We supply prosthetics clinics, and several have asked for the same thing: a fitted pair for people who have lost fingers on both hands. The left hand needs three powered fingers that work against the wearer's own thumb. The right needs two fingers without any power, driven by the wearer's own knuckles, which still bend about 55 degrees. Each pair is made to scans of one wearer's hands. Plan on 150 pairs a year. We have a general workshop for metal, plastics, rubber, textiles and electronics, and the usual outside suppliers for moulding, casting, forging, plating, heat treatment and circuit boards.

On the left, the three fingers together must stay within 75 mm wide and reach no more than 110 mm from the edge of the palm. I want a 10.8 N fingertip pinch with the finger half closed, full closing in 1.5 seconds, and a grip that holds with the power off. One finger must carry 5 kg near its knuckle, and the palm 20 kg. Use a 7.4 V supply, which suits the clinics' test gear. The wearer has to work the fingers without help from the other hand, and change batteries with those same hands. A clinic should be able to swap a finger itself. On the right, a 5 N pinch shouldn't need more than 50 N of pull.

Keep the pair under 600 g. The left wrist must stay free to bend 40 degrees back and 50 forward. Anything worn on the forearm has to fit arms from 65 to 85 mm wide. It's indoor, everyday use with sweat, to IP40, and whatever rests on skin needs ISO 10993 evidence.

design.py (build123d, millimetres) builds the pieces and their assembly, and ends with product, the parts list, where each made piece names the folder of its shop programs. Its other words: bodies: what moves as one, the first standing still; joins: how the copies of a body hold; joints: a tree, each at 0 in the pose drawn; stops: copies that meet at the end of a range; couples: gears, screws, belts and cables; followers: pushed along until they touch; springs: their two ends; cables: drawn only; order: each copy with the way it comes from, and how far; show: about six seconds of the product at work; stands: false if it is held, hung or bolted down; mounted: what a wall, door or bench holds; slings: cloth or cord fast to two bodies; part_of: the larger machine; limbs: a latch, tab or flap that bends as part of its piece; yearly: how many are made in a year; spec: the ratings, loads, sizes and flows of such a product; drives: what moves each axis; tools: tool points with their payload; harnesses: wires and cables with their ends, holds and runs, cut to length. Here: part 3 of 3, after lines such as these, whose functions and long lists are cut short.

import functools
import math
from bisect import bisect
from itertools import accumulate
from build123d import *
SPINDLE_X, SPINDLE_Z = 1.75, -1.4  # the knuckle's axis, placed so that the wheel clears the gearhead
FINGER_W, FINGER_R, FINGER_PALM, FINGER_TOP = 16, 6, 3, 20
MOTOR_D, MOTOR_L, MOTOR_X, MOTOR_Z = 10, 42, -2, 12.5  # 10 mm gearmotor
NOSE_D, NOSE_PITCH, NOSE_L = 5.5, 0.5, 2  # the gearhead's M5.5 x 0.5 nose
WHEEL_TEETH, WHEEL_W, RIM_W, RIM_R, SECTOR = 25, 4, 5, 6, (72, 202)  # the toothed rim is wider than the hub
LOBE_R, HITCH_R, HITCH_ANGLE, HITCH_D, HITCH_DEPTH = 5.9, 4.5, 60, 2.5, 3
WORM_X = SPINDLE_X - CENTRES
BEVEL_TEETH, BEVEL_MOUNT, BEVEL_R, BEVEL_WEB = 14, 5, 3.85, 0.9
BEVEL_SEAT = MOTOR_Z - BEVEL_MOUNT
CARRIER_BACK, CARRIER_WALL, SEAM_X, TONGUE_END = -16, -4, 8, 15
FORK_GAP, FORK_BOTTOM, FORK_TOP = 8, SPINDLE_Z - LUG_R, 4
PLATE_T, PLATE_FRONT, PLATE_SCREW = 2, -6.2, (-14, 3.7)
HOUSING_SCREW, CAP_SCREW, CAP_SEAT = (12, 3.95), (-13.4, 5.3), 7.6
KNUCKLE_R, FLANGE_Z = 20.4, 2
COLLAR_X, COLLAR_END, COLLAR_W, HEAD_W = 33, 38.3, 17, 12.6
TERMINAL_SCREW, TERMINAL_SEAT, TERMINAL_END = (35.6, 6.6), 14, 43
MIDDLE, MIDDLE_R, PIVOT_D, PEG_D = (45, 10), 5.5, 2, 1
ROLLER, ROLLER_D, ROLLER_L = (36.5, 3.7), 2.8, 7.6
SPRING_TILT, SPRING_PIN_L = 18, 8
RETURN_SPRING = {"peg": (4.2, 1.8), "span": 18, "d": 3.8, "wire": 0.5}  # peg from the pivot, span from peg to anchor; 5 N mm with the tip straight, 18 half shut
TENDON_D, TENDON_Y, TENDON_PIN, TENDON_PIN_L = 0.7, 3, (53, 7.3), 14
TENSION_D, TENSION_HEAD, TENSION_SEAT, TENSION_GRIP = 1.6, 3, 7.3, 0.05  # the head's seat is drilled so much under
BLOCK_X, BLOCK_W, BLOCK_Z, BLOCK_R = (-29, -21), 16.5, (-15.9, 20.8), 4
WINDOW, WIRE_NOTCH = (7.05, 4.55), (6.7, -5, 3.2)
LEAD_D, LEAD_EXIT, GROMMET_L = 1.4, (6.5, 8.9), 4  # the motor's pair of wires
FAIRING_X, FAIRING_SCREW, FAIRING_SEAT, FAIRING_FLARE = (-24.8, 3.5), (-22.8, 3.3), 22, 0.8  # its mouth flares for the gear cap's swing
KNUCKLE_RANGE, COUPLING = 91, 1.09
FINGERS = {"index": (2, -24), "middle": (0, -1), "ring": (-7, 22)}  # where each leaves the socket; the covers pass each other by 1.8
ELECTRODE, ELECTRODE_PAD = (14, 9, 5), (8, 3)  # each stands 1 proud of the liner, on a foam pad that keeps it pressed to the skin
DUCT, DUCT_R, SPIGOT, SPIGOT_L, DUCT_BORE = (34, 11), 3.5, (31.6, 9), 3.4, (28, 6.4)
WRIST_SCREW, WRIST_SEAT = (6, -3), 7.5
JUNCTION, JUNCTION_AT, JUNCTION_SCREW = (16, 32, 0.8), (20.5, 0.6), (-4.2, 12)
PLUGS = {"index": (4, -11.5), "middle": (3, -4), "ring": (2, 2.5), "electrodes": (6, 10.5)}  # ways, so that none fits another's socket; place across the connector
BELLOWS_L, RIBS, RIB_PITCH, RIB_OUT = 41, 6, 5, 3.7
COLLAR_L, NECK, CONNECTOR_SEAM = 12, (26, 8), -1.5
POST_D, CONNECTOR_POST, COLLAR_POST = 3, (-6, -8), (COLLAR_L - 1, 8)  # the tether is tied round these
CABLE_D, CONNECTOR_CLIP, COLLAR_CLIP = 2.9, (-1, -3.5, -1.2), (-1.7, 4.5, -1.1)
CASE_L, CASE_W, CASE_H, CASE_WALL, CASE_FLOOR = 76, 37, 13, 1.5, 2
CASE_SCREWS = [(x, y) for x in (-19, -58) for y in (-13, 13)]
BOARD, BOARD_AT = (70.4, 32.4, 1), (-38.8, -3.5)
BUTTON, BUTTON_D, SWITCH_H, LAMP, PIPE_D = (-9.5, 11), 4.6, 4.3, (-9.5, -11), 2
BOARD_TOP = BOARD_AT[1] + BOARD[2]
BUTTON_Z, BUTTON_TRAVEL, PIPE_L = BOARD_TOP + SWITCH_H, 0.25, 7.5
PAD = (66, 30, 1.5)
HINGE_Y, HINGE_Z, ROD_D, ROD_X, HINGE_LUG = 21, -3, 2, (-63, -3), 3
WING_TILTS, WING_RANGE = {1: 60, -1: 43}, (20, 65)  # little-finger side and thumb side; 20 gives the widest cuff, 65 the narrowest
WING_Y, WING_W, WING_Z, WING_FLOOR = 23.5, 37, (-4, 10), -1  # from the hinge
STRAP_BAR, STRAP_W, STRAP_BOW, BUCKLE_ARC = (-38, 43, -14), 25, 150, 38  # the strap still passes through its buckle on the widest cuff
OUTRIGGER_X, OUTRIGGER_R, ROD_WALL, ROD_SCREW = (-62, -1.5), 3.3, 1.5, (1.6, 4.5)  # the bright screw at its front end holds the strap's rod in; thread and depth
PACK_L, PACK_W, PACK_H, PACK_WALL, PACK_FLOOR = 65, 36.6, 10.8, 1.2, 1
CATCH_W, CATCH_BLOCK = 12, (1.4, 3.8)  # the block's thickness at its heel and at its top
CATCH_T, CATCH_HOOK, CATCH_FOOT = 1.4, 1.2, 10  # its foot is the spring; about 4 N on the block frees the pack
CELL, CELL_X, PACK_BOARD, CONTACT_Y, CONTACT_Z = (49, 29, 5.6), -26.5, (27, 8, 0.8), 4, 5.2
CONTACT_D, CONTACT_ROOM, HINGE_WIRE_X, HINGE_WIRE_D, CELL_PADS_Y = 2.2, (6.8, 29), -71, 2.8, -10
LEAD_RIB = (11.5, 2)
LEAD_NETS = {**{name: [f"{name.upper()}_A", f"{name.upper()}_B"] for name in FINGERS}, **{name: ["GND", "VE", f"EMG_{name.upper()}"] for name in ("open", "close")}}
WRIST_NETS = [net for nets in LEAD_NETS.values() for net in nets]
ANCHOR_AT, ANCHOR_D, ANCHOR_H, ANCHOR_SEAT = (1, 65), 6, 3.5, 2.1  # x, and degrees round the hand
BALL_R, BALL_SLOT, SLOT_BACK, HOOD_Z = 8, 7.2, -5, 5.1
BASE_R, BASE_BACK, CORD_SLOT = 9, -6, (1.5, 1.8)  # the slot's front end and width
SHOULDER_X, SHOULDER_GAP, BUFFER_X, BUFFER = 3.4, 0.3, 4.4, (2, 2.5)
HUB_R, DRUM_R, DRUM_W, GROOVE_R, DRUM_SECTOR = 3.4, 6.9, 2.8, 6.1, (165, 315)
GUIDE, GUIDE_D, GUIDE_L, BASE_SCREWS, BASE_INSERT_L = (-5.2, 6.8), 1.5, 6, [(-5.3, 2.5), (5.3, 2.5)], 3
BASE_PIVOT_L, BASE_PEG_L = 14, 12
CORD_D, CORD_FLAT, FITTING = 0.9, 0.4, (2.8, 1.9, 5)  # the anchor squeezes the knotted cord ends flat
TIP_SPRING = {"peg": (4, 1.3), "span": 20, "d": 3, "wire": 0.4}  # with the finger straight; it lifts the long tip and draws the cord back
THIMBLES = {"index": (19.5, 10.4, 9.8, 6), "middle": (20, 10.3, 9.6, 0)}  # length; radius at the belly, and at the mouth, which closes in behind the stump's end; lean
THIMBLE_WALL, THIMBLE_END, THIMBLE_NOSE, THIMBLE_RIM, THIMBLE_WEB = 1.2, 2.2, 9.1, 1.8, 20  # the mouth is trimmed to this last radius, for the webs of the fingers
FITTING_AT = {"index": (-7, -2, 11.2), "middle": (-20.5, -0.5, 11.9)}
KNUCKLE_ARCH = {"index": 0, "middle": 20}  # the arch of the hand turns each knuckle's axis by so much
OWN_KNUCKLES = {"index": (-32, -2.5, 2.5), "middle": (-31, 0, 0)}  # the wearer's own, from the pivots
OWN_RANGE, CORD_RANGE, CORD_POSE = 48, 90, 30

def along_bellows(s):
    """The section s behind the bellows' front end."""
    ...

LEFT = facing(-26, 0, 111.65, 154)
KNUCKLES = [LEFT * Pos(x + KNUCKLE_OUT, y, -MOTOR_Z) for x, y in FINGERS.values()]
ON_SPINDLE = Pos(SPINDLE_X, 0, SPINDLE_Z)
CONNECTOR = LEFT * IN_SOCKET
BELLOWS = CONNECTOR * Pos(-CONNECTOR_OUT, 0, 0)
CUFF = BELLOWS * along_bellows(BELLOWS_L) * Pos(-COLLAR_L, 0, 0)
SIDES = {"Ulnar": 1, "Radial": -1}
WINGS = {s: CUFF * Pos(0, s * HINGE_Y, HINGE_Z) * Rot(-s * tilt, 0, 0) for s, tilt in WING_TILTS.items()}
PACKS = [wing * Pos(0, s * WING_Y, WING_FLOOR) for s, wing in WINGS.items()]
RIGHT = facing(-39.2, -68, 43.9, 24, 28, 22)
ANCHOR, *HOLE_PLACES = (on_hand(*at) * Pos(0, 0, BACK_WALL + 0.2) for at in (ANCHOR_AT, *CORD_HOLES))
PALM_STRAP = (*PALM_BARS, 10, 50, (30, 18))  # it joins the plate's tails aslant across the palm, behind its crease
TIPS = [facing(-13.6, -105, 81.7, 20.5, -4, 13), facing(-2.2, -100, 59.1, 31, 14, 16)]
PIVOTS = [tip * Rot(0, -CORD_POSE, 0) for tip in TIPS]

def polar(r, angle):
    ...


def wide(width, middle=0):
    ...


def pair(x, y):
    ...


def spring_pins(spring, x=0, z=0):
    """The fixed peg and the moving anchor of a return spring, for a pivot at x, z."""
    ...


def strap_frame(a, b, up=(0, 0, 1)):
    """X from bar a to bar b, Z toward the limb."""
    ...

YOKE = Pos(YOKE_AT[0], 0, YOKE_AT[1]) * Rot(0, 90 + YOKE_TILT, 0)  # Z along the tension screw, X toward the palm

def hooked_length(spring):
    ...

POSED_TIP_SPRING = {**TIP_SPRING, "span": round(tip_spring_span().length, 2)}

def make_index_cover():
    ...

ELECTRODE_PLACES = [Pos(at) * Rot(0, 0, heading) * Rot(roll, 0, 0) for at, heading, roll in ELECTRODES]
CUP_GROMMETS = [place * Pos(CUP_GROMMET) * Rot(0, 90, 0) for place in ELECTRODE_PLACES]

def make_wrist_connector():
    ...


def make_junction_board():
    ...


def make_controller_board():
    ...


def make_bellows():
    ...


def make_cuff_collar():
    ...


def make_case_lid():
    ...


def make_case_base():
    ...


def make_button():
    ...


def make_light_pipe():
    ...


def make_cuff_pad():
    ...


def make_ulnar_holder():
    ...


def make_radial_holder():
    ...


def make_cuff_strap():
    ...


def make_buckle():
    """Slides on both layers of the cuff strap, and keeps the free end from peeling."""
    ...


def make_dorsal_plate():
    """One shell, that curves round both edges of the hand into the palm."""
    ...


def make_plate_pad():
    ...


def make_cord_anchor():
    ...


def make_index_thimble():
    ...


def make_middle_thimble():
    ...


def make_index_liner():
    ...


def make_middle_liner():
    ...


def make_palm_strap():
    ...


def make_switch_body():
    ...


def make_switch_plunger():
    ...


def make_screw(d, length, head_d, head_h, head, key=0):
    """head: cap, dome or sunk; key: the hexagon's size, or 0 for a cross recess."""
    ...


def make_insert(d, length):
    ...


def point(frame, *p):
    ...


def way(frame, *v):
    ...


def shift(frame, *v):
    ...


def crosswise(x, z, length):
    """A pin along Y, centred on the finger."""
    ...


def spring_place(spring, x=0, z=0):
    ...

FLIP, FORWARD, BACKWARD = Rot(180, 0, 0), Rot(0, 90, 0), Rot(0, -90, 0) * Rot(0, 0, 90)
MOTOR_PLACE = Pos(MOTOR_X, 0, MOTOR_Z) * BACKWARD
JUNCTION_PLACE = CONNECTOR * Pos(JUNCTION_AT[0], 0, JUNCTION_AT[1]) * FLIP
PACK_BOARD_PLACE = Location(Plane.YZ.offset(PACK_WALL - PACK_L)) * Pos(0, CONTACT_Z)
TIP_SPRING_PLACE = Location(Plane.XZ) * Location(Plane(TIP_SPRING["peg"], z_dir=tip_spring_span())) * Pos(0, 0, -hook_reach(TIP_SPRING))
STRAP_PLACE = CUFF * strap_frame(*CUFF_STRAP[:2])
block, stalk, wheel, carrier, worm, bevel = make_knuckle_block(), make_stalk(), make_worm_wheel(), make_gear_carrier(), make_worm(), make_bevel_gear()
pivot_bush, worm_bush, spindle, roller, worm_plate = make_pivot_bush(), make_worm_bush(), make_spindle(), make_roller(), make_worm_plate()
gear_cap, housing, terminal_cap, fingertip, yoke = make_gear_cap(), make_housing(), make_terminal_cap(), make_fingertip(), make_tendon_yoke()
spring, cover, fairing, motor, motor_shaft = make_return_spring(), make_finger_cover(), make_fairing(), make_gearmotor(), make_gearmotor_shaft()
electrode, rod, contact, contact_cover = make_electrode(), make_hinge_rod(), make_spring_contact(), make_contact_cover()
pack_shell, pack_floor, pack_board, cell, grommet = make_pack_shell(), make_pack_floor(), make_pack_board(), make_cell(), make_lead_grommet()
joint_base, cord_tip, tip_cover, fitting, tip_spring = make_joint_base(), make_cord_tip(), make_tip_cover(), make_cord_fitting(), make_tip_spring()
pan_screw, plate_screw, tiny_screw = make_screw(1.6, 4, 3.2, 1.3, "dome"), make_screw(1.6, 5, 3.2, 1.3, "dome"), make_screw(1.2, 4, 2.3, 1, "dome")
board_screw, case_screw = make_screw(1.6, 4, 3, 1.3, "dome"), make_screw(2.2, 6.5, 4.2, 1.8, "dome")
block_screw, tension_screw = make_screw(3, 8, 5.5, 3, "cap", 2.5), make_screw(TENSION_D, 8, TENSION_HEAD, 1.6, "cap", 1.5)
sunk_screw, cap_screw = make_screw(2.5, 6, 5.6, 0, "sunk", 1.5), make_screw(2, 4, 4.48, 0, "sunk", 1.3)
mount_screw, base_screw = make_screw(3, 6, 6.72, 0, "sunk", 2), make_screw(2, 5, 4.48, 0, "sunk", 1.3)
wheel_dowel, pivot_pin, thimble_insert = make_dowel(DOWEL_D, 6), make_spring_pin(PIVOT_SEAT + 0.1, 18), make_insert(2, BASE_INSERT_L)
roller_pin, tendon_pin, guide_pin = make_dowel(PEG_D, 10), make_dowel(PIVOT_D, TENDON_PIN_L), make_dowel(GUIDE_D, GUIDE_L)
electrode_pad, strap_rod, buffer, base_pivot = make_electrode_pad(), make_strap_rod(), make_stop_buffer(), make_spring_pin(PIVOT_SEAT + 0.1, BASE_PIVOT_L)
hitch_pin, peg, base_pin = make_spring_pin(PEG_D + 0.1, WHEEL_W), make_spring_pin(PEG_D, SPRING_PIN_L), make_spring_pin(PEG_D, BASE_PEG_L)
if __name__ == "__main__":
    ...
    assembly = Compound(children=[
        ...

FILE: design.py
        *[k * Pos(WORM_X, 0, FORK_TOP) * worm_bush for k in KNUCKLES],  # Worm bush
        *[k * Pos(WORM_X, 0, SPINDLE_Z) * worm for k in KNUCKLES],  # Worm
        *[k * place * bevel for k in KNUCKLES for place in (Pos(WORM_X + BEVEL_MOUNT, 0, MOTOR_Z) * BACKWARD, Pos(WORM_X, 0, BEVEL_SEAT))],  # Bevel gear
        *[k * MOTOR_PLACE * motor for k in KNUCKLES],  # Gearmotor
        *[k * MOTOR_PLACE * motor_shaft for k in KNUCKLES],  # Gearmotor shaft
        *[k * Pos(0, 0, FORK_BOTTOM - PLATE_T) * worm_plate for k in KNUCKLES],  # Worm plate
        *[k * Pos(x, y, FORK_BOTTOM - PLATE_T) * FLIP * plate_screw for k in KNUCKLES for x, y in pair(*PLATE_SCREW)],  # Plate screw
        *[k * gear_cap for k in KNUCKLES],  # Gear cap
        *[k * Pos(CAP_SCREW[0], s * CAP_SEAT, CAP_SCREW[1]) * Rot(-s * 90, 0, 0) * cap_screw for k in KNUCKLES for s in (-1, 1)],  # Cap screw
        *[k * housing for k in KNUCKLES],  # Housing
        *[k * Pos(x, y, FLANGE_Z + 0.5) * FLIP * pan_screw for k in KNUCKLES for x, y in pair(*HOUSING_SCREW)],  # Housing screw
        *[k * terminal_cap for k in KNUCKLES],  # Terminal cap
        *[k * Pos(x, y, TERMINAL_SEAT) * tiny_screw for k in KNUCKLES for x, y in pair(*TERMINAL_SCREW)],  # Terminal screw
        *[k * crosswise(*ROLLER, ROLLER_L) * roller for k in KNUCKLES],  # Roller
        *[k * crosswise(*ROLLER, 10) * roller_pin for k in KNUCKLES],  # Roller pin
        *[k * fingertip for k in KNUCKLES],  # Fingertip
        *[k * crosswise(*MIDDLE, 18) * pivot_pin for k in KNUCKLES],  # Pivot pin
        *[k * crosswise(*pin, SPRING_PIN_L) * peg for k in KNUCKLES for pin in spring_pins(RETURN_SPRING, *MIDDLE)],  # Spring pin
        *[k * spring_place(RETURN_SPRING, *MIDDLE) * spring for k in KNUCKLES],  # Return spring
        *[k * crosswise(*TENDON_PIN, TENDON_PIN_L) * tendon_pin for k in KNUCKLES],  # Tendon pin
        *[k * YOKE * yoke for k in KNUCKLES],  # Tendon yoke
        *[k * YOKE * Pos(0, 0, TENSION_SEAT) * tension_screw for k in KNUCKLES],  # Tension screw
        KNUCKLES[0] * make_index_cover(),  # Index cover-1
        *[k * cover for k in KNUCKLES[1:]],  # Finger cover
        *[k * fairing for k in KNUCKLES],  # Fairing
        *[k * Pos(x, y, FAIRING_SEAT) * pan_screw for k in KNUCKLES for x, y in pair(*FAIRING_SCREW)],  # Fairing screw
        CONNECTOR * make_wrist_connector(),  # Wrist connector-1
        CONNECTOR * Pos(*WRIST_SCREW, DUCT[1] / 2) * make_insert(4, 4),  # Wrist insert-1
        CONNECTOR * Pos(*WRIST_SCREW, WRIST_SEAT) * make_screw(4, 6, 7.6, 2.2, "dome", 2.5),  # Wrist screw-1
        JUNCTION_PLACE * make_junction_board(),  # Junction board-1
        *[JUNCTION_PLACE * Pos(x, y, JUNCTION[2]) * board_screw for x, y in pair(*JUNCTION_SCREW)],  # Board screw
        BELLOWS * make_bellows(),  # Bellows-1

        CUFF * make_cuff_collar(),  # Cuff collar-1
        CUFF * make_case_lid(),  # Case lid-1
        CUFF * make_case_base(),  # Case base-1
        CUFF * Pos(BOARD_AT[0], 0, BOARD_AT[1]) * make_controller_board(),  # Controller board-1
        CUFF * Pos(*BUTTON, BUTTON_Z) * make_button(),  # Button-1
        CUFF * Pos(*BUTTON, BOARD_TOP) * make_switch_body(),  # Switch body-1
        CUFF * Pos(*BUTTON, BOARD_TOP) * make_switch_plunger(),  # Switch plunger-1
        CUFF * Pos(*LAMP, CASE_H / 2 - PIPE_L) * make_light_pipe(),  # Light pipe-1
        *[CUFF * Pos(x, y, 1.9 - CASE_H / 2) * FLIP * case_screw for x, y in CASE_SCREWS],  # Case screw
        CUFF * Pos(-CASE_L / 2, 0, -CASE_H / 2 - PAD[2]) * make_cuff_pad(),  # Cuff pad-1
        *[CUFF * Pos(ROD_X[0], s * HINGE_Y, HINGE_Z) * FORWARD * rod for s in WINGS],  # Hinge rod
        WINGS[1] * make_ulnar_holder(),  # Ulnar holder-1
        WINGS[-1] * make_radial_holder(),  # Radial holder-1
        *[w * Pos(OUTRIGGER_X[0], s * STRAP_BAR[1], STRAP_BAR[2]) * FORWARD * strap_rod for s, w in WINGS.items()],  # Strap rod
        *[w * Pos(OUTRIGGER_X[1], s * STRAP_BAR[1], STRAP_BAR[2]) * FORWARD * plate_screw for s, w in WINGS.items()],  # Holder screw
        *[p * Pos(-PACK_L - 0.2, y, CONTACT_Z) * FORWARD * contact for p in PACKS for y in wide(2 * CONTACT_Y)],  # Spring contact
        *[w * Pos(HINGE_WIRE_X, s * WING_Y, WING_Z[0]) * contact_cover for s, w in WINGS.items()],  # Contact cover
        *[p * pack_shell for p in PACKS],  # Pack shell
        *[p * Pos(-PACK_L / 2, 0, 0) * pack_floor for p in PACKS],  # Pack floor
        *[p * PACK_BOARD_PLACE * pack_board for p in PACKS],  # Pack board
        *[p * Pos(CELL_X, 0, PACK_FLOOR) * cell for p in PACKS],  # Cell
        STRAP_PLACE * make_cuff_strap(),  # Cuff strap-1
        STRAP_PLACE * make_buckle(),  # Buckle-1
        RIGHT * make_dorsal_plate(),  # Dorsal plate-1
        RIGHT * make_plate_pad(),  # Plate pad-1
        RIGHT * strap_frame(*PALM_STRAP[:2]) * make_palm_strap(),  # Palm strap-1
        RIGHT * ANCHOR * make_cord_anchor(),  # Cord anchor-1
        RIGHT * ANCHOR * Pos(0, 0, -ANCHOR_SEAT) * FLIP * make_screw(2.5, 5, 5.6, 0, "sunk", 1.5),  # Anchor screw-1
        PIVOTS[0] * make_index_thimble(),  # Index thimble-1
        PIVOTS[1] * make_middle_thimble(),  # Middle thimble-1
        PIVOTS[0] * make_index_liner(),  # Index liner-1
        PIVOTS[1] * make_middle_liner(),  # Middle liner-1
        *[p * Pos(BASE_BACK, *at) * BACKWARD * thimble_insert for p in PIVOTS for at in BASE_SCREWS],  # Thimble insert
        *[p * joint_base for p in PIVOTS],  # Joint base
        *[p * Pos(BASE_BACK - THIMBLE_END, *at) * BACKWARD * base_screw for p in PIVOTS for at in BASE_SCREWS],  # Base screw
        *[p * Pos(BUFFER_X, 0, HOOD_Z) * buffer for p in PIVOTS],  # Stop buffer
        *[p * crosswise(*GUIDE, GUIDE_L) * guide_pin for p in PIVOTS],  # Guide pin
        *[t * cord_tip for t in TIPS],  # Cord tip
        *[p * crosswise(0, 0, BASE_PIVOT_L) * base_pivot for p in PIVOTS],  # Base pivot
        *[p * crosswise(*TIP_SPRING["peg"], BASE_PEG_L) * base_pin for p in PIVOTS],  # Base pin
        *[t * crosswise(*spring_pins(TIP_SPRING)[1], SPRING_PIN_L) * peg for t in TIPS],  # Spring pin
        *[p * TIP_SPRING_PLACE * tip_spring for p in PIVOTS],  # Tip spring
        *[t * tip_cover for t in TIPS],  # Tip cover
        *[p * Pos(at) * FORWARD * Pos(0, 0, -FITTING[2] / 2) * fitting for p, at in zip(PIVOTS, FITTING_AT.values())],  # Cord fitting
    ])


# ---------------------------------------------------------------- the product
def made(material, finish, *names, **more):
    return {name: {"folder": name.lower().replace(" ", "_"), "material": material, "finish": finish, **more} for name in names}


def bought(article, *names, **more):
    return {name: {"bought": article, "finish": "stainless steel", **more} for name in names}


def put(copies, frame, direction, travel):
    return {"put": [copies] if isinstance(copies, str) else copies, "from": way(frame, *direction), "travel": travel}


def hinge(name, on, moves, frame, at, axis, **more):
    return {"name": name, "type": "hinge", "on": on, "moves": moves, "at": point(frame, *at), "axis": way(frame, *axis), **more}


def both(name, n):
    return [f"{name}-{2 * n - 1}", f"{name}-{2 * n}"]


UP, DOWN, AHEAD, BACK, ACROSS, NEAR = (0, 0, 1), (0, 0, -1), (1, 0, 0), (-1, 0, 0), (0, 1, 0), (0, -1, 0)
GEARMOTOR = "DC motor 10 mm, 4.5 V 1.5 W, with metal planetary gearbox 64:1"
PIECES = {
    **made("PA12", "#0b0b0d gloss paint", "Socket", "Wrist connector", "Cuff collar"),
    **made("PA12", "#18181a plastic", "Fairing", "Index thimble", "Middle thimble", "Buckle"),
    **made("PA12", "#1d1816 plastic", "Dorsal plate"),
    **made("PA12", "#e4e0dc plastic", "Housing", "Gear cap"),
    **made("PA12", "#2c2c30 plastic", "Terminal cap", "Fingertip", "Case lid", "Case base", "Ulnar holder", "Radial holder", "Contact cover"),
    **made("PA12", "#8d8f96 plastic", "Pack shell", "Pack floor", "Button"),
    **made("PA12", "#d9a273 plastic", "Joint base", "Cord tip"),
    **made("silicone", "#a9abb8 translucent silicone", "Finger cover", "Index cover", "Liner"),
    **made("silicone", "black rubber", "Index liner", "Middle liner"),
    **made("silicone", "clear", "Plate pad"),
    **made("silicone", "#e3cbc0 translucent silicone", "Tip cover"),
    **made("silicone", "black rubber", "Bellows"),
    **made("fabric", "black fabric", "Socket strap", "Cuff strap", "Palm strap"),
    **made("foam", "black foam", "Cuff pad", "Electrode pad"),
    **made("aluminium 7075-T6", "aluminium", "Knuckle block"),
    **made("aluminium 7075-T6", "#e4e0dc paint", "Gear carrier"),
    **made("aluminium 6061-T6", "black anodised aluminium", "Cord anchor", "Strap rod"),
    **made("phosphor bronze", "bronze", "Stalk", "Worm wheel", "Pivot bush", "Worm bush", "Worm plate"),
    **made("stainless steel 420", "steel", "Worm", "Bevel gear"),
    **made("stainless steel 303", "stainless steel", "Spindle", "Hinge rod"),
    **made("stainless steel 304", "stainless steel", "Mounting plate", "Tendon yoke", "Return spring", "Tip spring"),
    **made("brass C260", "brass", "Cord fitting"),
    **made("acetal (POM)", "white plastic", "Roller"),
    **made("acrylic", "clear", "Light pipe"),
    **made("FR4", "green", "Controller board", "Junction board", "Pack board"),
    **bought("ISO4762 M3x8", "Block screw"),  # all machine screws go in with medium threadlocker
    **bought("ISO7045 M1.6x5", "Plate screw", "Holder screw"),
    **bought("ISO7045 M1.6x4", "Housing screw", "Fairing screw"),
    **bought("ISO10642 M2x4", "Cap screw"),
    **bought("ISO4762 M1.6x8", "Tension screw"),
    **bought("ISO10642 M2x5", "Base screw"),
    **bought("ISO10642 M3x6", "Mount screw"),
    **bought("ISO10642 M2.5x6", "Stalk screw", finish="blackened steel"),
    **bought("ISO10642 M2.5x5", "Anchor screw", finish="blackened steel"),
    **bought("ISO7380 M4x6", "Wrist screw"),
    **bought("round NBR cord 2 mm, 70 Shore A, cut 2.8 long, trimmed flush", "Stop buffer", material="rubber", finish="#55504a rubber", grams=0.01),
    **bought("TAPPING 1.2x4", "Terminal screw"),
    **bought("TAPPING 1.6x4", "Board screw"),
    **bought("TAPPING 2.2x6.5", "Case screw"),
    **bought("coiled pin ISO 8750, 1 x 4", "Hitch pin", material="stainless steel", grams=0.02),
    **bought("coiled pin ISO 8750, 1 x 8", "Spring pin", material="stainless steel", grams=0.03),
    **bought("coiled pin ISO 8750, 1 x 12", "Base pin", material="stainless steel", grams=0.05),
    **bought("coiled pin ISO 8750, 2 x 14", "Base pivot", material="stainless steel", grams=0.23),
    **bought("ISO2338 2x6", "Wheel dowel"),
    **bought("ISO2338 1x10", "Roller pin"),
    **bought("ISO2338 1.5x6", "Guide pin"),
    **bought("ISO2338 2x14", "Tendon pin"),
    **bought("coiled pin ISO 8750, 2 x 18", "Pivot pin", material="stainless steel", grams=0.3),
    **bought("INSERT M4x4", "Wrist insert", finish="brass"),
    **bought("INSERT M2x3", "Thimble insert", finish="brass"),
    **bought(GEARMOTOR, "Gearmotor", material="steel", grams=16.8, threads=[{"male": True, "d": NOSE_D, "pitch": NOSE_PITCH, "from": [0, 0, 0], "to": [0, 0, NOSE_L]}]),
    **bought(GEARMOTOR, "Gearmotor shaft", material="steel", grams=0.2),
    **bought("compact myoelectric electrode with amplifier, 3.3 V 1 mA, three leads", "Electrode", material="ABS", finish="#b9c23a plastic", grams=1.5),
    **bought("lithium polymer pouch cell 3.7 V 800 mAh, 5 A, with protection board and thermistor", "Cell", material="foil pouch, lithium polymer", finish="silver foil", grams=17),
    **bought("tactile switch 6 x 6 x 4.3, surface mount, 1.6 N", "Switch body", "Switch plunger", material="pa6", finish="black plastic", grams=0.14),
    **bought("slit silicone sleeve 3.2 x 1.4 x 4", "Lead grommet", material="silicone", finish="black rubber", grams=0.03),
    **bought("spring-loaded contact 2.2 mm with solder cup, 1.4 mm stroke, 5 A", "Spring contact", material="brass", finish="gold", grams=0.1),
}

bodies, joins, joints, stops, couples, springs, cords, drives, tools, limbs = {"sockets": []}, [], [], [], [], [], [], [], [], []
order = [{"put": ["Socket-1"]}, put("Mounting plate-1", LEFT, AHEAD, 40), put(both("Mount screw", 1), LEFT, DOWN, 15)]

for n, (name, k, skin_copy) in enumerate(zip(FINGERS, KNUCKLES, ("Index cover-1", "Finger cover-1", "Finger cover-2")), 1):
    segment, tip, knuckle, middle = f"{name} segment", f"{name} tip", f"{name} knuckle", f"{name} middle joint"
    (motor_bevel, worm_bevel), (fixed_pin, moving_pin), bushes = both("Bevel gear", n), both("Spring pin", n), both("Pivot bush", n)
    bodies[segment] = [f"{p}-{n}" for p in ("Gear carrier", "Worm bush", "Gearmotor", "Worm plate", "Gear cap", "Housing", "Terminal cap", "Roller", "Roller pin", "Return spring")]
    bodies[segment] += [fixed_pin, *bushes, *(c for p in ("Plate screw", "Cap screw", "Housing screw", "Terminal screw") for c in both(p, n))]
    bodies[tip] = [*(f"{p}-{n}" for p in ("Fingertip", "Pivot pin", "Tendon pin", "Tendon yoke", "Tension screw")), moving_pin, skin_copy]
    bodies[f"{name} worm"] = [f"Worm-{n}", worm_bevel]
    bodies[f"{name} shaft"] = [f"Gearmotor shaft-{n}", motor_bevel]
    joins += [[bush, f"Gear carrier-{n}", "press"] for bush in (*bushes, f"Worm bush-{n}")]
    joins += [[f"{pin}-{n}", f"{seat}-{n}", "press"] for pin in ("Spindle", "Wheel dowel") for seat in ("Stalk", "Worm wheel")]
    joins += [[f"Roller pin-{n}", f"Housing-{n}", "press"], [fixed_pin, f"Housing-{n}", "press"], [moving_pin, f"Fingertip-{n}", "press"],
              [f"Pivot pin-{n}", f"Fingertip-{n}", "press"], [skin_copy, f"Fingertip-{n}", "press"], [f"Hitch pin-{n}", f"Worm wheel-{n}", "press"],
              [f"Tendon pin-{n}", f"Fingertip-{n}", "press"], [f"Tension screw-{n}", f"Fingertip-{n}", "press"],
              [f"Gearmotor-{n}", f"Gear carrier-{n}", "glue"],  # threadlocker on nose and seat, as the drive reverses
              [motor_bevel, f"Gearmotor shaft-{n}", "glue"], [worm_bevel, f"Worm-{n}", "glue"],
              [f"Lead grommet-{n}", f"Knuckle block-{n}", "glue"]]  # a dab of silicone, which peels for service
    joints += [hinge(knuckle, "sockets", segment, k, (SPINDLE_X, 0, SPINDLE_Z), ACROSS, range=[0, KNUCKLE_RANGE]),
               hinge(middle, segment, tip, k, (MIDDLE[0], 0, MIDDLE[1]), ACROSS, range=[0, round(KNUCKLE_RANGE * COUPLING, 1)], flexes=skin_copy),
               hinge(f"{name} worm", segment, f"{name} worm", k, (WORM_X, 0, SPINDLE_Z), UP),
               hinge(f"{name} shaft", segment, f"{name} shaft", k, (MOTOR_X, 0, MOTOR_Z), AHEAD)]
    couples += [{"follows": f"{name} worm", "drive": knuckle, "ratio": WHEEL_TEETH, "between": [f"Worm-{n}", f"Worm wheel-{n}"]},
                {"follows": f"{name} shaft", "drive": f"{name} worm", "ratio": 1, "between": [motor_bevel, worm_bevel]},
                {"follows": middle, "drive": knuckle, "ratio": COUPLING, "cable": True}]
    stops += [{"joint": knuckle, "at": 0, "between": [f"Worm plate-{n}", f"Stalk-{n}"]}, {"joint": knuckle, "at": KNUCKLE_RANGE, "between": [f"Housing-{n}", f"Stalk-{n}"]}]
    ends = [point(k * spring_place(RETURN_SPRING, *MIDDLE), 0, 0, z) for z in (0, hooked_length(RETURN_SPRING))]
    springs.append({"copy": f"Return spring-{n}", "from": [segment, ends[0]], "to": [tip, ends[1]]})
    hitch = polar(LOBE_R + TENDON_D / 2, HITCH_ANGLE)
    for s in (-1, 1):  # the two legs of the tendon's loop
        over = ROLLER[1] + (ROLLER_D + TENDON_D) / 2
        cords.append({"d": TENDON_D, "finish": "white fabric", "through": [
            ["sockets", point(k * ON_SPINDLE, hitch[0], s * 0.4, hitch[1]), way(k, 1, 0, 0.2)], [segment, point(k, TONGUE_END + 1, s * 1.3, over), way(k, *AHEAD)],
            [segment, point(k, ROLLER[0], s * TENDON_Y, over), way(k, *AHEAD)], [tip, point(k, TENDON_PIN[0], s * TENDON_Y, TENDON_PIN[1] + (PIVOT_D + TENDON_D) / 2), way(k, *AHEAD)],
            [tip, point(k * YOKE, 0, s * TENDON_Y, 0), way(k * YOKE, *UP)]]})
    # 1.5 and 3.06 mNm through 1600:1 at 20% efficiency: 73% in the gearhead, 92% in the bevels and 30% in the polished worm,
    # which runs, collars and all, in worm-gear grease (friction 0.12). It locks itself, which serves as the brake.
    # For the second that a grip takes the motor runs over its rated voltage: 22000 rpm at 7.4 V shuts the finger in 1.1 s.
    drives.append({"joint": knuckle, "by": [f"Gearmotor-{n}", f"Gearmotor shaft-{n}"], "rated": 0.48, "peak": 0.98, "speed": 83})
    tools.append({"on": f"Fingertip-{n}", "at": point(k, 70, 0, -3), "payload_kg": 1.1})  # the 10.8 N pinch, made half shut with 0.8 N m; straight, the worm holds it
    order += [
        put(f"Knuckle block-{n}", k, AHEAD, 20), put(both("Block screw", n), k, AHEAD, 20),
        {"group": f"{name} wheel", "steps": [  # the tendon goes round its pin while the wheel lies bare
            {"put": [f"Worm wheel-{n}"]}, put(f"Hitch pin-{n}", k, ACROSS, 10), put(f"Stalk-{n}", k, DOWN, 15), put(f"Wheel dowel-{n}", k, ACROSS, 10)]},
        {"group": f"{name} finger", "steps": [
            {"put": [f"Gear carrier-{n}"]},
            *({"put": [bush], "path": [shift(k, 0, inward, 0), shift(k, 0, 0, -12)]} for bush, inward in zip(bushes, (2.2, -2.2))),
            put(f"Worm bush-{n}", k, DOWN, 15), put([f"Gearmotor-{n}", f"Gearmotor shaft-{n}"], k, AHEAD, 25), put(motor_bevel, k, BACK, 15),
            put(worm_bevel, k, BACK, 15), put(f"Worm-{n}", k, DOWN, 20), put(f"Worm plate-{n}", k, DOWN, 10), put(both("Plate screw", n), k, DOWN, 10),
            put(f"Gear cap-{n}", k, BACK, 20), *(put(screw, k, out, 10) for screw, out in zip(both("Cap screw", n), (NEAR, ACROSS))),
            {"put": [f"@{name} wheel"], "path": [shift(k, 2.5, 0, 0), shift(k, 0, 0, -25)]}, put(f"Spindle-{n}", k, ACROSS, 15),
            put(f"Housing-{n}", k, AHEAD, 40), put(both("Housing screw", n), k, DOWN, 10),
            put(f"Terminal cap-{n}", k, UP, 10), put(both("Terminal screw", n), k, UP, 12),
            put(f"Roller-{n}", k, DOWN, 10), put(f"Roller pin-{n}", k, ACROSS, 15),
            put(fixed_pin, k, ACROSS, 15), put(f"Return spring-{n}", k * Rot(0, SPRING_TILT, 0), AHEAD, 10),
            put(f"Fingertip-{n}", k * Rot(0, SPRING_TILT, 0), AHEAD, 35), put(f"Pivot pin-{n}", k, ACROSS, 22), put([moving_pin, f"Tendon pin-{n}"], k, ACROSS, 18),
            put(f"Tendon yoke-{n}", k * YOKE, AHEAD, 12), put(f"Tension screw-{n}", k * YOKE, UP, 20), put(skin_copy, k, AHEAD, 60)]},
        put(f"@{name} finger", k, AHEAD, 110), put(f"Stalk screw-{n}", k, DOWN, 15),
        {"put": [f"Lead grommet-{n}"], "path": [shift(k, GROMMET_L + 0.3, 0, 0), shift(k, 0, 0, -20)]}]
for n, k in enumerate(KNUCKLES, 1):
    order += [put(f"Fairing-{n}", k, UP, 40), put(both("Fairing screw", n), k, UP, 10)]

bodies["cuff"] = ["Bellows-1", "Cuff collar-1", "Case lid-1", "Case base-1", "Controller board-1", "Switch body-1", "Light pipe-1", "Cuff pad-1", *both("Hinge rod", 1),
                  *both("Case screw", 1), *both("Case screw", 2)]
bodies["button"], bodies["plunger"] = ["Button-1"], ["Switch plunger-1"]
WRIST = BELLOWS * along_bellows(BELLOWS_L / 2)
# The bellows is the only link between socket and cuff, and bends about its own middle as the loose cuff rides along the forearm
# Should the cuff not slide at all, the wrist's axis lies 24 lower: the top folds then need 70 of their 80 in flexion, and keep 9 against 6 solid in extension.
joints.append(hinge("wrist", "sockets", "cuff", WRIST, (0, 0, 0), ACROSS, range=[-60, 45], flexes="Bellows-1", holds_by="hand"))
# A slack polyethylene tether, 71 long from post to post, takes a pull between hand and cuff
cords.append({"d": CORD_D, "finish": "white fabric", "through": [
    ["sockets", point(CONNECTOR, CONNECTOR_POST[0] - POST_D / 2, CONNECTOR_POST[1], 2), way(CONNECTOR, -1, 1, 0)],
    ["sockets", point(BELLOWS * along_bellows(10), 0, 8, 1.8), way(BELLOWS, *BACK)], ["cuff", point(BELLOWS * along_bellows(BELLOWS_L - 10), 0, -8, 1.8), way(CUFF, *BACK)],
    ["cuff", point(CUFF, COLLAR_POST[0] + POST_D / 2, COLLAR_POST[1], 2), way(CUFF, -1, 1, 0)]]})
# The button lies loose on the switch's plunger, trapped by its flange under the lid
joints += [{**hinge(body, "cuff", body, CUFF, (*BUTTON, BUTTON_Z), DOWN, range=[0, BUTTON_TRAVEL]), "type": "slide"} for body in ("button", "plunger")]
followers = [{"joint": "plunger", "between": ["Switch plunger-1", "Button-1"], "toward": -1}]
joins.append(["Switch body-1", "Controller board-1", "solder"])
# Brass inserts are pressed in hot, and each strap's second loop is closed by hook-and-loop
joins += [["Mounting plate-1", "Socket-1", "glue"], ["Liner-1", "Socket-1", "snap"], *(["Liner-1", f"Electrode-{n}", "press"] for n in (1, 2)),
          *([f"Lead grommet-{n}", "Socket-1", "press"] for n in (4, 5)),
          *([f"Electrode pad-{n}", other, "glue"] for n in (1, 2) for other in (f"Electrode-{n}", "Socket-1")),
          ["Socket strap-1", "Socket-1", "sew"], ["Wrist insert-1", "Wrist connector-1", "press"], ["Bellows-1", "Wrist connector-1", "snap"],
          ["Bellows-1", "Cuff collar-1", "snap"], ["Light pipe-1", "Case lid-1", "glue"], ["Cuff pad-1", "Case base-1", "glue"]]
cuff_steps = [{"put": ["Case base-1"]},
              {"group": "controller", "steps": [{"put": ["Controller board-1"]}, put(["Switch body-1", "Switch plunger-1"], CUFF, UP, 10)]},
              put("@controller", CUFF, UP, 15), put("Cuff collar-1", CUFF, UP, 15)]
pack_steps = []
for n, (name, s) in enumerate(SIDES.items(), 1):
    wing, pack, holder, body = WINGS[s], PACKS[n - 1], f"{name} holder-1", f"{name.lower()} wing"
    bodies[body] = [holder, f"Strap rod-{n}", f"Holder screw-{n}", *both("Spring contact", n), *(f"{p}-{n}" for p in ("Contact cover", "Pack shell", "Pack floor", "Pack board", "Cell"))]
    joints.append(hinge(body, "cuff", body, wing, (STRAP_BAR[0], 0, 0), (-s, 0, 0), range=[a - WING_TILTS[s] for a in WING_RANGE], holds_by="hand"))
    joins += [[f"Hinge rod-{n}", "Case base-1", "press"], *([c, holder, "glue"] for c in both("Spring contact", n)), [f"Contact cover-{n}", holder, "glue"],
              [f"Pack shell-{n}", f"{name.lower()} catch", "snap"], [f"Pack floor-{n}", f"Pack shell-{n}", "glue"], [f"Pack board-{n}", f"Pack shell-{n}", "glue"],
              [f"Cell-{n}", f"Pack floor-{n}", "glue"],
              ["Cuff strap-1", f"Strap rod-{n}", "tie"]]  # it is wound round the rod, and closed on itself: sewn at one end, by hook-and-loop at the other
    left, right = wide(CATCH_W + 1, s * WING_Y)
    limbs.append({"name": f"{name.lower()} catch", "of": holder, "box": [[-CATCH_FOOT / 2, left, WING_Z[0] - 1], [6, right, 13]],
                  "at": point(wing, -CATCH_FOOT / 2, s * WING_Y, WING_Z[0] + CATCH_T / 2), "axis": way(wing, *ACROSS), "range": [0, 6]})  # foot and arm bend as one
    cuff_steps += [put(holder, CUFF, (0, s, 0), 15), put(f"Hinge rod-{n}", CUFF, BACK, 80), put(f"Strap rod-{n}", wing, BACK, 65),
                   put([*both("Spring contact", n), f"Holder screw-{n}"], wing, AHEAD, 10)]
    pack_steps += [put(f"Contact cover-{n}", wing, DOWN, 10),
                   {"group": f"cell {n}", "steps": [{"put": [f"Pack floor-{n}"]}, put(f"Cell-{n}", pack, UP, 10)]},
                   {"group": f"pack {n}", "steps": [{"put": [f"Pack shell-{n}"]}, put(f"Pack board-{n}", pack, DOWN, 12), put(f"@cell {n}", pack, DOWN, 12)]},
                   {**put(f"@pack {n}", pack, (0.2, 0, 1), 20), "turn": {"at": point(pack, -PACK_L, 0, PACK_H), "axis": way(pack, *NEAR), "angle": 16}}]
bodies["ulnar wing"] += ["Cuff strap-1", "Buckle-1"]
order += [
    {"group": "connector", "steps": [{"put": ["Wrist connector-1"]}, put("Wrist insert-1", CONNECTOR, UP, 10), put("Junction board-1", CONNECTOR, DOWN, 10),
                                     put(both("Board screw", 1), CONNECTOR, DOWN, 10)]},
    {"group": "cuff", "steps": [*cuff_steps, put("Bellows-1", CUFF, AHEAD, 10), put("@connector", CONNECTOR, AHEAD, 10), put("Button-1", CUFF, UP, 10), put("Case lid-1", CUFF, UP, 20),
                                put("Light pipe-1", CUFF, UP, 10), put([*both("Case screw", 1), *both("Case screw", 2)], CUFF, DOWN, 15), put("Cuff pad-1", CUFF, DOWN, 40)]},
    *({"put": [copy], "path": [*(shift(LEFT * place, *step) for step in (*first, (0, 0, -10))), shift(LEFT, 0, -8 - place.position.Y, -4 - place.position.Z), shift(LEFT, -60, 0, 0)]}
      for n, place in enumerate(ELECTRODE_PLACES, 1) for copy, *first in ((f"Lead grommet-{n + 3}", (GROMMET_L, 0, 0)), (f"Electrode pad-{n}",), (f"Electrode-{n}",))),
    put("@cuff", CONNECTOR, BACK, 40), put("Wrist screw-1", CONNECTOR, UP, 10),  # the four leads are plugged in outside the socket, before the connector slides in
    put("Liner-1", LEFT, BACK, 70), {"put": ["Socket strap-1"], "in_place": "threaded"}, *pack_steps,
    {"put": ["Cuff strap-1"], "in_place": "threaded"}, {"put": ["Buckle-1"], "along": "Cuff strap-1"},
    put("Dorsal plate-1", RIGHT, UP, 30), put("Anchor screw-1", RIGHT * ANCHOR, DOWN, 15), put("Cord anchor-1", RIGHT * ANCHOR, UP, 10),
    put("Plate pad-1", RIGHT, DOWN, 20), {"put": ["Palm strap-1"], "in_place": "threaded"}]
joins += [["Palm strap-1", "Dorsal plate-1", "sew"], ["Plate pad-1", "Dorsal plate-1", "glue"]]  # medical silicone adhesive on the primed plate

OWN_POSE = OWN_RANGE * CORD_POSE / CORD_RANGE
for n, (name, p, t, hole) in enumerate(zip(THIMBLES, PIVOTS, TIPS, HOLE_PLACES), 1):
    stump, tip, knuckle, joint = (f"right {name} {part}" for part in ("stump", "tip", "knuckle", "joint"))
    cup, liner, base = f"{name.title()} thimble-1", f"{name.title()} liner-1", f"Joint base-{n}"
    fixed_pin, moving_pin, pivot, coil = f"Base pin-{n}", f"Spring pin-{n + 6}", f"Base pivot-{n}", f"Tip spring-{n}"
    bodies[stump] = [cup, liner, base, pivot, fixed_pin, coil, *(f"{piece}-{n}" for piece in ("Stop buffer", "Guide pin", "Cord fitting"))]
    bodies[stump] += [*both("Thimble insert", n), *both("Base screw", n)]
    bodies[tip] = [f"Cord tip-{n}", f"Tip cover-{n}", moving_pin]
    joins += [[liner, cup, "press"], [f"Stop buffer-{n}", base, "glue"], *([pin, base, "press"] for pin in (pivot, fixed_pin, f"Guide pin-{n}", *both("Thimble insert", n))),
              [moving_pin, f"Cord tip-{n}", "press"], [f"Tip cover-{n}", f"Cord tip-{n}", "press"]]
    # The first hinge is the wearer's own knuckle, on whose stump the thimble sits; only cords tie it to the plate
    own = RIGHT.inverse() * p * Pos(OWN_KNUCKLES[name])
    stops.append({"joint": joint, "at": -CORD_POSE, "between": [f"Cord tip-{n}", base]})
    joints += [hinge(knuckle, "sockets", stump, RIGHT, own.position, (0, *polar(1, -KNUCKLE_ARCH[name])), range=[-OWN_POSE, OWN_RANGE - OWN_POSE], slack=True, holds_by="hand"),
               hinge(joint, stump, tip, p, (0, 0, 0), ACROSS, range=[-CORD_POSE, CORD_RANGE - CORD_POSE])]
    couples.append({"follows": joint, "drive": knuckle, "ratio": CORD_RANGE / OWN_RANGE, "cable": True})
    ends = [point(p * TIP_SPRING_PLACE, 0, 0, z) for z in (0, hooked_length(POSED_TIP_SPRING))]
    springs.append({"copy": coil, "from": [stump, ends[0]], "to": [tip, ends[1]]})
    tail, nose = (point(p * Pos(FITTING_AT[name]), x, 0, 0) for x in wide(FITTING[2] - 1))
    for start in (point(RIGHT * hole, 0, 0, 1), point(RIGHT * ANCHOR, 1, math.copysign(2.2, hole.position.Y - ANCHOR.position.Y), CORD_D / 2)):  # the bridle's two legs
        run = list((Vector(tail) - Vector(start)).normalized())
        cords.append({"d": CORD_D, "finish": "#e8dccb fabric", "through": [["sockets", start, run], [stump, tail, run]]})
    cords[-2]["through"] += [  # the first runs on to the drum: a quarter turn of it gives the 10.3 mm that the knuckle draws
        [stump, nose, way(p, *AHEAD)], [stump, point(p, GUIDE[0] + (GUIDE_D + CORD_D) / 2, 0, GUIDE[1]), way(p, *DOWN)],
        [stump, point(p, -GROOVE_R - CORD_D / 2, 0, 0), way(p, *DOWN)], [tip, point(t, 2, 0, -GROOVE_R - 0.15), way(t, 1, 0, 0.3)]]
    order += [{"group": f"right {name} finger", "steps": [  # the cord is threaded while the base's back lies open
        {"put": [base]}, put([*both("Thimble insert", n), f"Guide pin-{n}"], p, BACK, 10), put(f"Cord tip-{n}", t * Rot(0, SPRING_TILT, 0), AHEAD, 30),
        put([pivot, fixed_pin], p, ACROSS, 22), put(coil, p * TIP_SPRING_PLACE, UP, 40), put(moving_pin, p, ACROSS, 18), put(f"Stop buffer-{n}", p, UP, 10),
        put(cup, p, BACK, 10), *({"put": [screw], "path": [shift(p, -6, 0, 0), shift(p, -20, -y, 0)]} for screw, (y, _) in zip(both("Base screw", n), BASE_SCREWS)),
        put(liner, p, BACK, 25), put(f"Tip cover-{n}", t, AHEAD, 45)]},
        put(f"@right {name} finger", p, UP, 40), put(f"Cord fitting-{n}", p, UP, 10)]

# ---------------------------------------------------------------- wiring
def site(frame, at, **ways):
    return {"at": point(frame, *at), **{word: way(frame, *v) for word, v in ways.items()}}


def led(frame, *points):
    return [point(frame, *p) for p in points]


def junction_plug(name):
    return {"board": "Junction board-1", "ref": f"J{list(PLUGS).index(name) + 2}"}


def wires(nets, a, b, size, colours, amps, skip=0):
    return [[net, f"{a}.{pin}", f"{b}.{pin + skip}", f"{size} {colour}", amps] for pin, (net, colour) in enumerate(zip(nets, colours), 1)]


MOTOR_AMPS, PACK_AMPS, SIGNAL_AMPS = 0.35, 3, 0.01
COLOURS = {"index": ["red", "brown"], "middle": ["orange", "grey"], "ring": ["violet", "blue"], "open": ["black", "red", "white"], "close": ["black", "red", "yellow"]}
SOCKET_WAYS = {  # free length, and the way between inner wall and shell, with a loop that lets the plug out at the wrist
    "index": (108, [(-7, -15, -13), (-7, -14, 4), (-18, -4, 8.5), (-34, -2, 10), (-43, -3, 14.5), (-46, -20, 18), (-41, -33, 13), (-45, -29, 12)]),
    "middle": (108, [(-8.5, 7.5, -13), (-8.5, 7.5, 3), (-20, 7, 8.7), (-38, 7, 10), (-58, 6, 5.5), (-58, 12, 2), (-48, 9, 6)]),
    "ring": (110, [(-20.5, 28, -13), (-20.5, 26, 1), (-26, 14, 7.5), (-40, 10, 8), (-52, 16, 3), (-60, 13, 0.5), (-60, 6, 3.5), (-47, 3, 7)]),
    "open": (58, [(-46, -28, 10.5), (-44, -37, 10), (-40, -30, 15), (-45, -16, 17)]), "close": (60, [(-54, 14, 3.5), (-63, 8, 2.5), (-56, 5, 6.5), (-46, 3, 11)])}
harnesses = []
for n, (name, k) in enumerate(zip(FINGERS, KNUCKLES), 1):
    length, through = SOCKET_WAYS[name]
    harnesses.append({
        "name": f"{name.title()} motor lead", "after": f"Housing-{n}",
        "ends": {"motor": {"on": f"Gearmotor-{n}", "by": "solder", "pitch": 2.4, **site(k, (MOTOR_X + MOTOR_L + 1.3, 0, MOTOR_Z), out=(0, 1, -1), row=(0, 1, 1))},
                 "plug": junction_plug(name)},
        "holds": {"housing": {"by": f"Housing-{n}", **site(k, (SEAM_X + 1.5, *LEAD_EXIT), along=BACK)},
                  "block": {"by": f"Lead grommet-{n}", "after": f"Lead grommet-{n}", **site(k, (BLOCK_X[1] - GROMMET_L / 2, *WIRE_NOTCH[:2]), along=BACK)}},
        "runs": [["motor", 36, *led(k, (COLLAR_END, 4.3, 8.2), (24, 4.3, 8.2)), "housing", 42, *led(k, (0, 6.9, 0), (-8, 6.9, -5)), "block", length, *led(LEFT, *through), "plug"]],
        "wires": wires(LEAD_NETS[name], "motor", "plug", "AWG30 flex", COLOURS[name], MOTOR_AMPS)})
sensing = {"name": "Electrode leads", "after": "Electrode-2", "ends": {"plug": {**junction_plug("electrodes"), "fitted_in_place": True}}, "holds": {}, "runs": [], "wires": []}
for n, (name, place) in enumerate(zip(("open", "close"), ELECTRODE_PLACES), 1):
    length, through = SOCKET_WAYS[name]
    sensing["ends"][name] = {"on": f"Electrode-{n}", "by": "lead", "pitch": 0.7, **site(LEFT * place, (4, -ELECTRODE[1] / 2, 4), out=(-1, -1, 0), row=UP)}
    sensing["holds"][f"{name} seal"] = {"by": f"Lead grommet-{n + 3}", **site(LEFT * CUP_GROMMETS[n - 1], (0, 0, -GROMMET_L / 2), along=DOWN)}
    sensing["runs"] += [[name, 12, f"{name} seal"], {"via": [f"{name} seal", length, *led(LEFT, *through), "plug"], "cover": "twisted"}]
    sensing["wires"] += wires(LEAD_NETS[name], name, "plug", "AWG32 flex", COLOURS[name], SIGNAL_AMPS, len(sensing["wires"]))
harnesses.append(sensing)
# Between its clips the wrist cable lies in an S, 31 longer than the straight way, and so stays slack however the wrist bends, and with the tether taut
harnesses.append({
    "name": "Wrist cable", "after": "@connector",
    "ends": {"controller": {"board": "Controller board-1", "ref": "J3"}, "junction": {"board": "Junction board-1", "ref": "J1"}},
    "holds": {"collar": {"by": "Cuff collar-1", **site(CUFF, COLLAR_CLIP, along=AHEAD)},
              "connector": {"by": "Wrist connector-1", **site(CONNECTOR, CONNECTOR_CLIP, along=AHEAD)}},
    "runs": [["controller", 13, "collar", 92, point(CUFF, COLLAR_L + 2, -11, -1), *led(WRIST, (0, 0, -0.8), (9, 11, -1)), "connector", 13, "junction"]],
    "wires": wires(WRIST_NETS, "controller", "junction", "AWG30 flex", sum(COLOURS.values(), []), MOTOR_AMPS)})
for n, ((name, s), pack, nets) in enumerate(zip(SIDES.items(), PACKS, (["VBAT", "MID"], ["MID", "GND"])), 1):
    tail, pads = -PACK_L - 3.6, PACK_WALL + PACK_BOARD[2] - PACK_L
    harnesses += [
        {"name": f"{name} battery lead", "after": f"Spring contact-{2 * n}",
         "ends": {"contacts": {"on": f"Spring contact-{2 * n}", "by": "solder", **site(pack, (tail, 0, CONTACT_Z), out=(-1, -2 * s, -1), row=NEAR),
                               "pins": {"1": point(pack, tail, CONTACT_Y, CONTACT_Z), "2": point(pack, tail, -CONTACT_Y, CONTACT_Z)}},
                  "controller": {"board": "Controller board-1", "ref": f"J{n}"}},
         "holds": {"rib": {"by": f"{name} holder-1", **site(WINGS[s], (HINGE_WIRE_X, s * LEAD_RIB[0], LEAD_RIB[1]), along=ACROSS)},
                   "wall": {"by": "Case lid-1", "after": "Case lid-1", **site(CUFF, (HINGE_WIRE_X, s * (CASE_W - CASE_WALL) / 2, 0), along=ACROSS)}},
         "runs": [{"via": ["contacts", 12, "rib", 18, "wall"], "cover": "braid"}, ["wall", 16, "controller"]],
         "wires": wires(nets, "contacts", "controller", "AWG26 silicone", ["red", "black"], PACK_AMPS)},
        {"name": f"{name} cell leads", "after": f"Pack board-{n}",
         "ends": {"cell": {"on": f"Cell-{n}", "by": "lead", "pitch": 1.3, **site(pack, (CELL_X - CELL[0] / 2, 10, PACK_FLOOR + CELL[2] / 2), out=BACK, row=DOWN)},
                  "board": {"board": f"Pack board-{n}", "ref": "J1", "out": way(pack, 1, 1, 0)}},
         "runs": [["cell", 29, point(pack, pads + 5, 2, CONTACT_Z), "board"]],
         "wires": wires(["CELL+", "CELL-"], "cell", "board", "AWG26 silicone", ["red", "black"], PACK_AMPS)}]

KNUCKLE_JOINTS = [f"{name} knuckle" for name in FINGERS]
OWN_JOINTS = [f"right {name} knuckle" for name in THIMBLES]

product = {
    "name": "Partial hand prostheses: three powered fingers with a battery cuff, and two cord-driven fingers",
    "yearly": 150,
    "pieces": PIECES, "bodies": bodies, "joins": joins, "joints": joints, "stops": stops, "couples": couples, "springs": springs, "limbs": limbs,
    "followers": followers, "slings": [["Cuff strap-1", "ulnar wing", "radial wing"]],
    "drives": drives, "tools": tools,
    # VM, 7.4 V: two 3.7 V packs in series, by spring contacts, the battery leads, a 4 A fuse and the switch transistor; 3 A with all fingers stalled.
    # +3V3, 25 mA: a regulator on VM, for processor, radio and lamp; VE, 2 mA: the same through a filter, for both electrodes.
    # Index, middle and ring motor: bridges U2A, U2B and U3A, 1 A each at most, by a resettable fuse, the wrist cable, the junction board and a motor lead.
    # The processor reads VM and holds the motors' mean to 7.4 V; it ends a stall after 0.2 s, and the fuse ends one that it misses.
    # Open and close electrode: two analogue inputs behind 160 Hz filters, by their own leads and the wrist cable.
    # The button works an on/off controller of its own, which cuts VM, drives and all, whatever the processor does.
    "cables": cords, "harnesses": harnesses,
    "order": order,
    "show": [{"move": {KNUCKLE_JOINTS[0]: 50}, "seconds": 0.7},
             {"move": {KNUCKLE_JOINTS[0]: 0, **dict.fromkeys(KNUCKLE_JOINTS[1:], 88)}, "seconds": 1.2},
             {"move": {**dict.fromkeys(KNUCKLE_JOINTS, 0), **dict.fromkeys(OWN_JOINTS, -15)}, "seconds": 1.2},
             {"move": {**dict.fromkeys(KNUCKLE_JOINTS, 80), **dict.fromkeys(OWN_JOINTS, 28)}, "seconds": 1.6},
             {"move": dict.fromkeys(KNUCKLE_JOINTS + OWN_JOINTS, 0), "seconds": 1.6}],
    "stands": False, "mounted": ["Socket-1", "Dorsal plate-1"], "part_of": "the wearer's two hands",
    "spec": {"grams": 470,
             "volts": 7.4, "ip": 40,
             "loads": [{"on": "Socket-1", "newtons": 196, "way": way(LEFT, *UP), "at": point(LEFT, -20, 0, -28)},  # 20 kg on the device, 5 kg on a finger near its knuckle
                       *({"on": f"Housing-{n}", "newtons": 49, "way": way(k, *UP), "at": point(k, SPINDLE_X + 25, 0, FINGER_PALM)} for n, k in enumerate(KNUCKLES, 1))]},
}
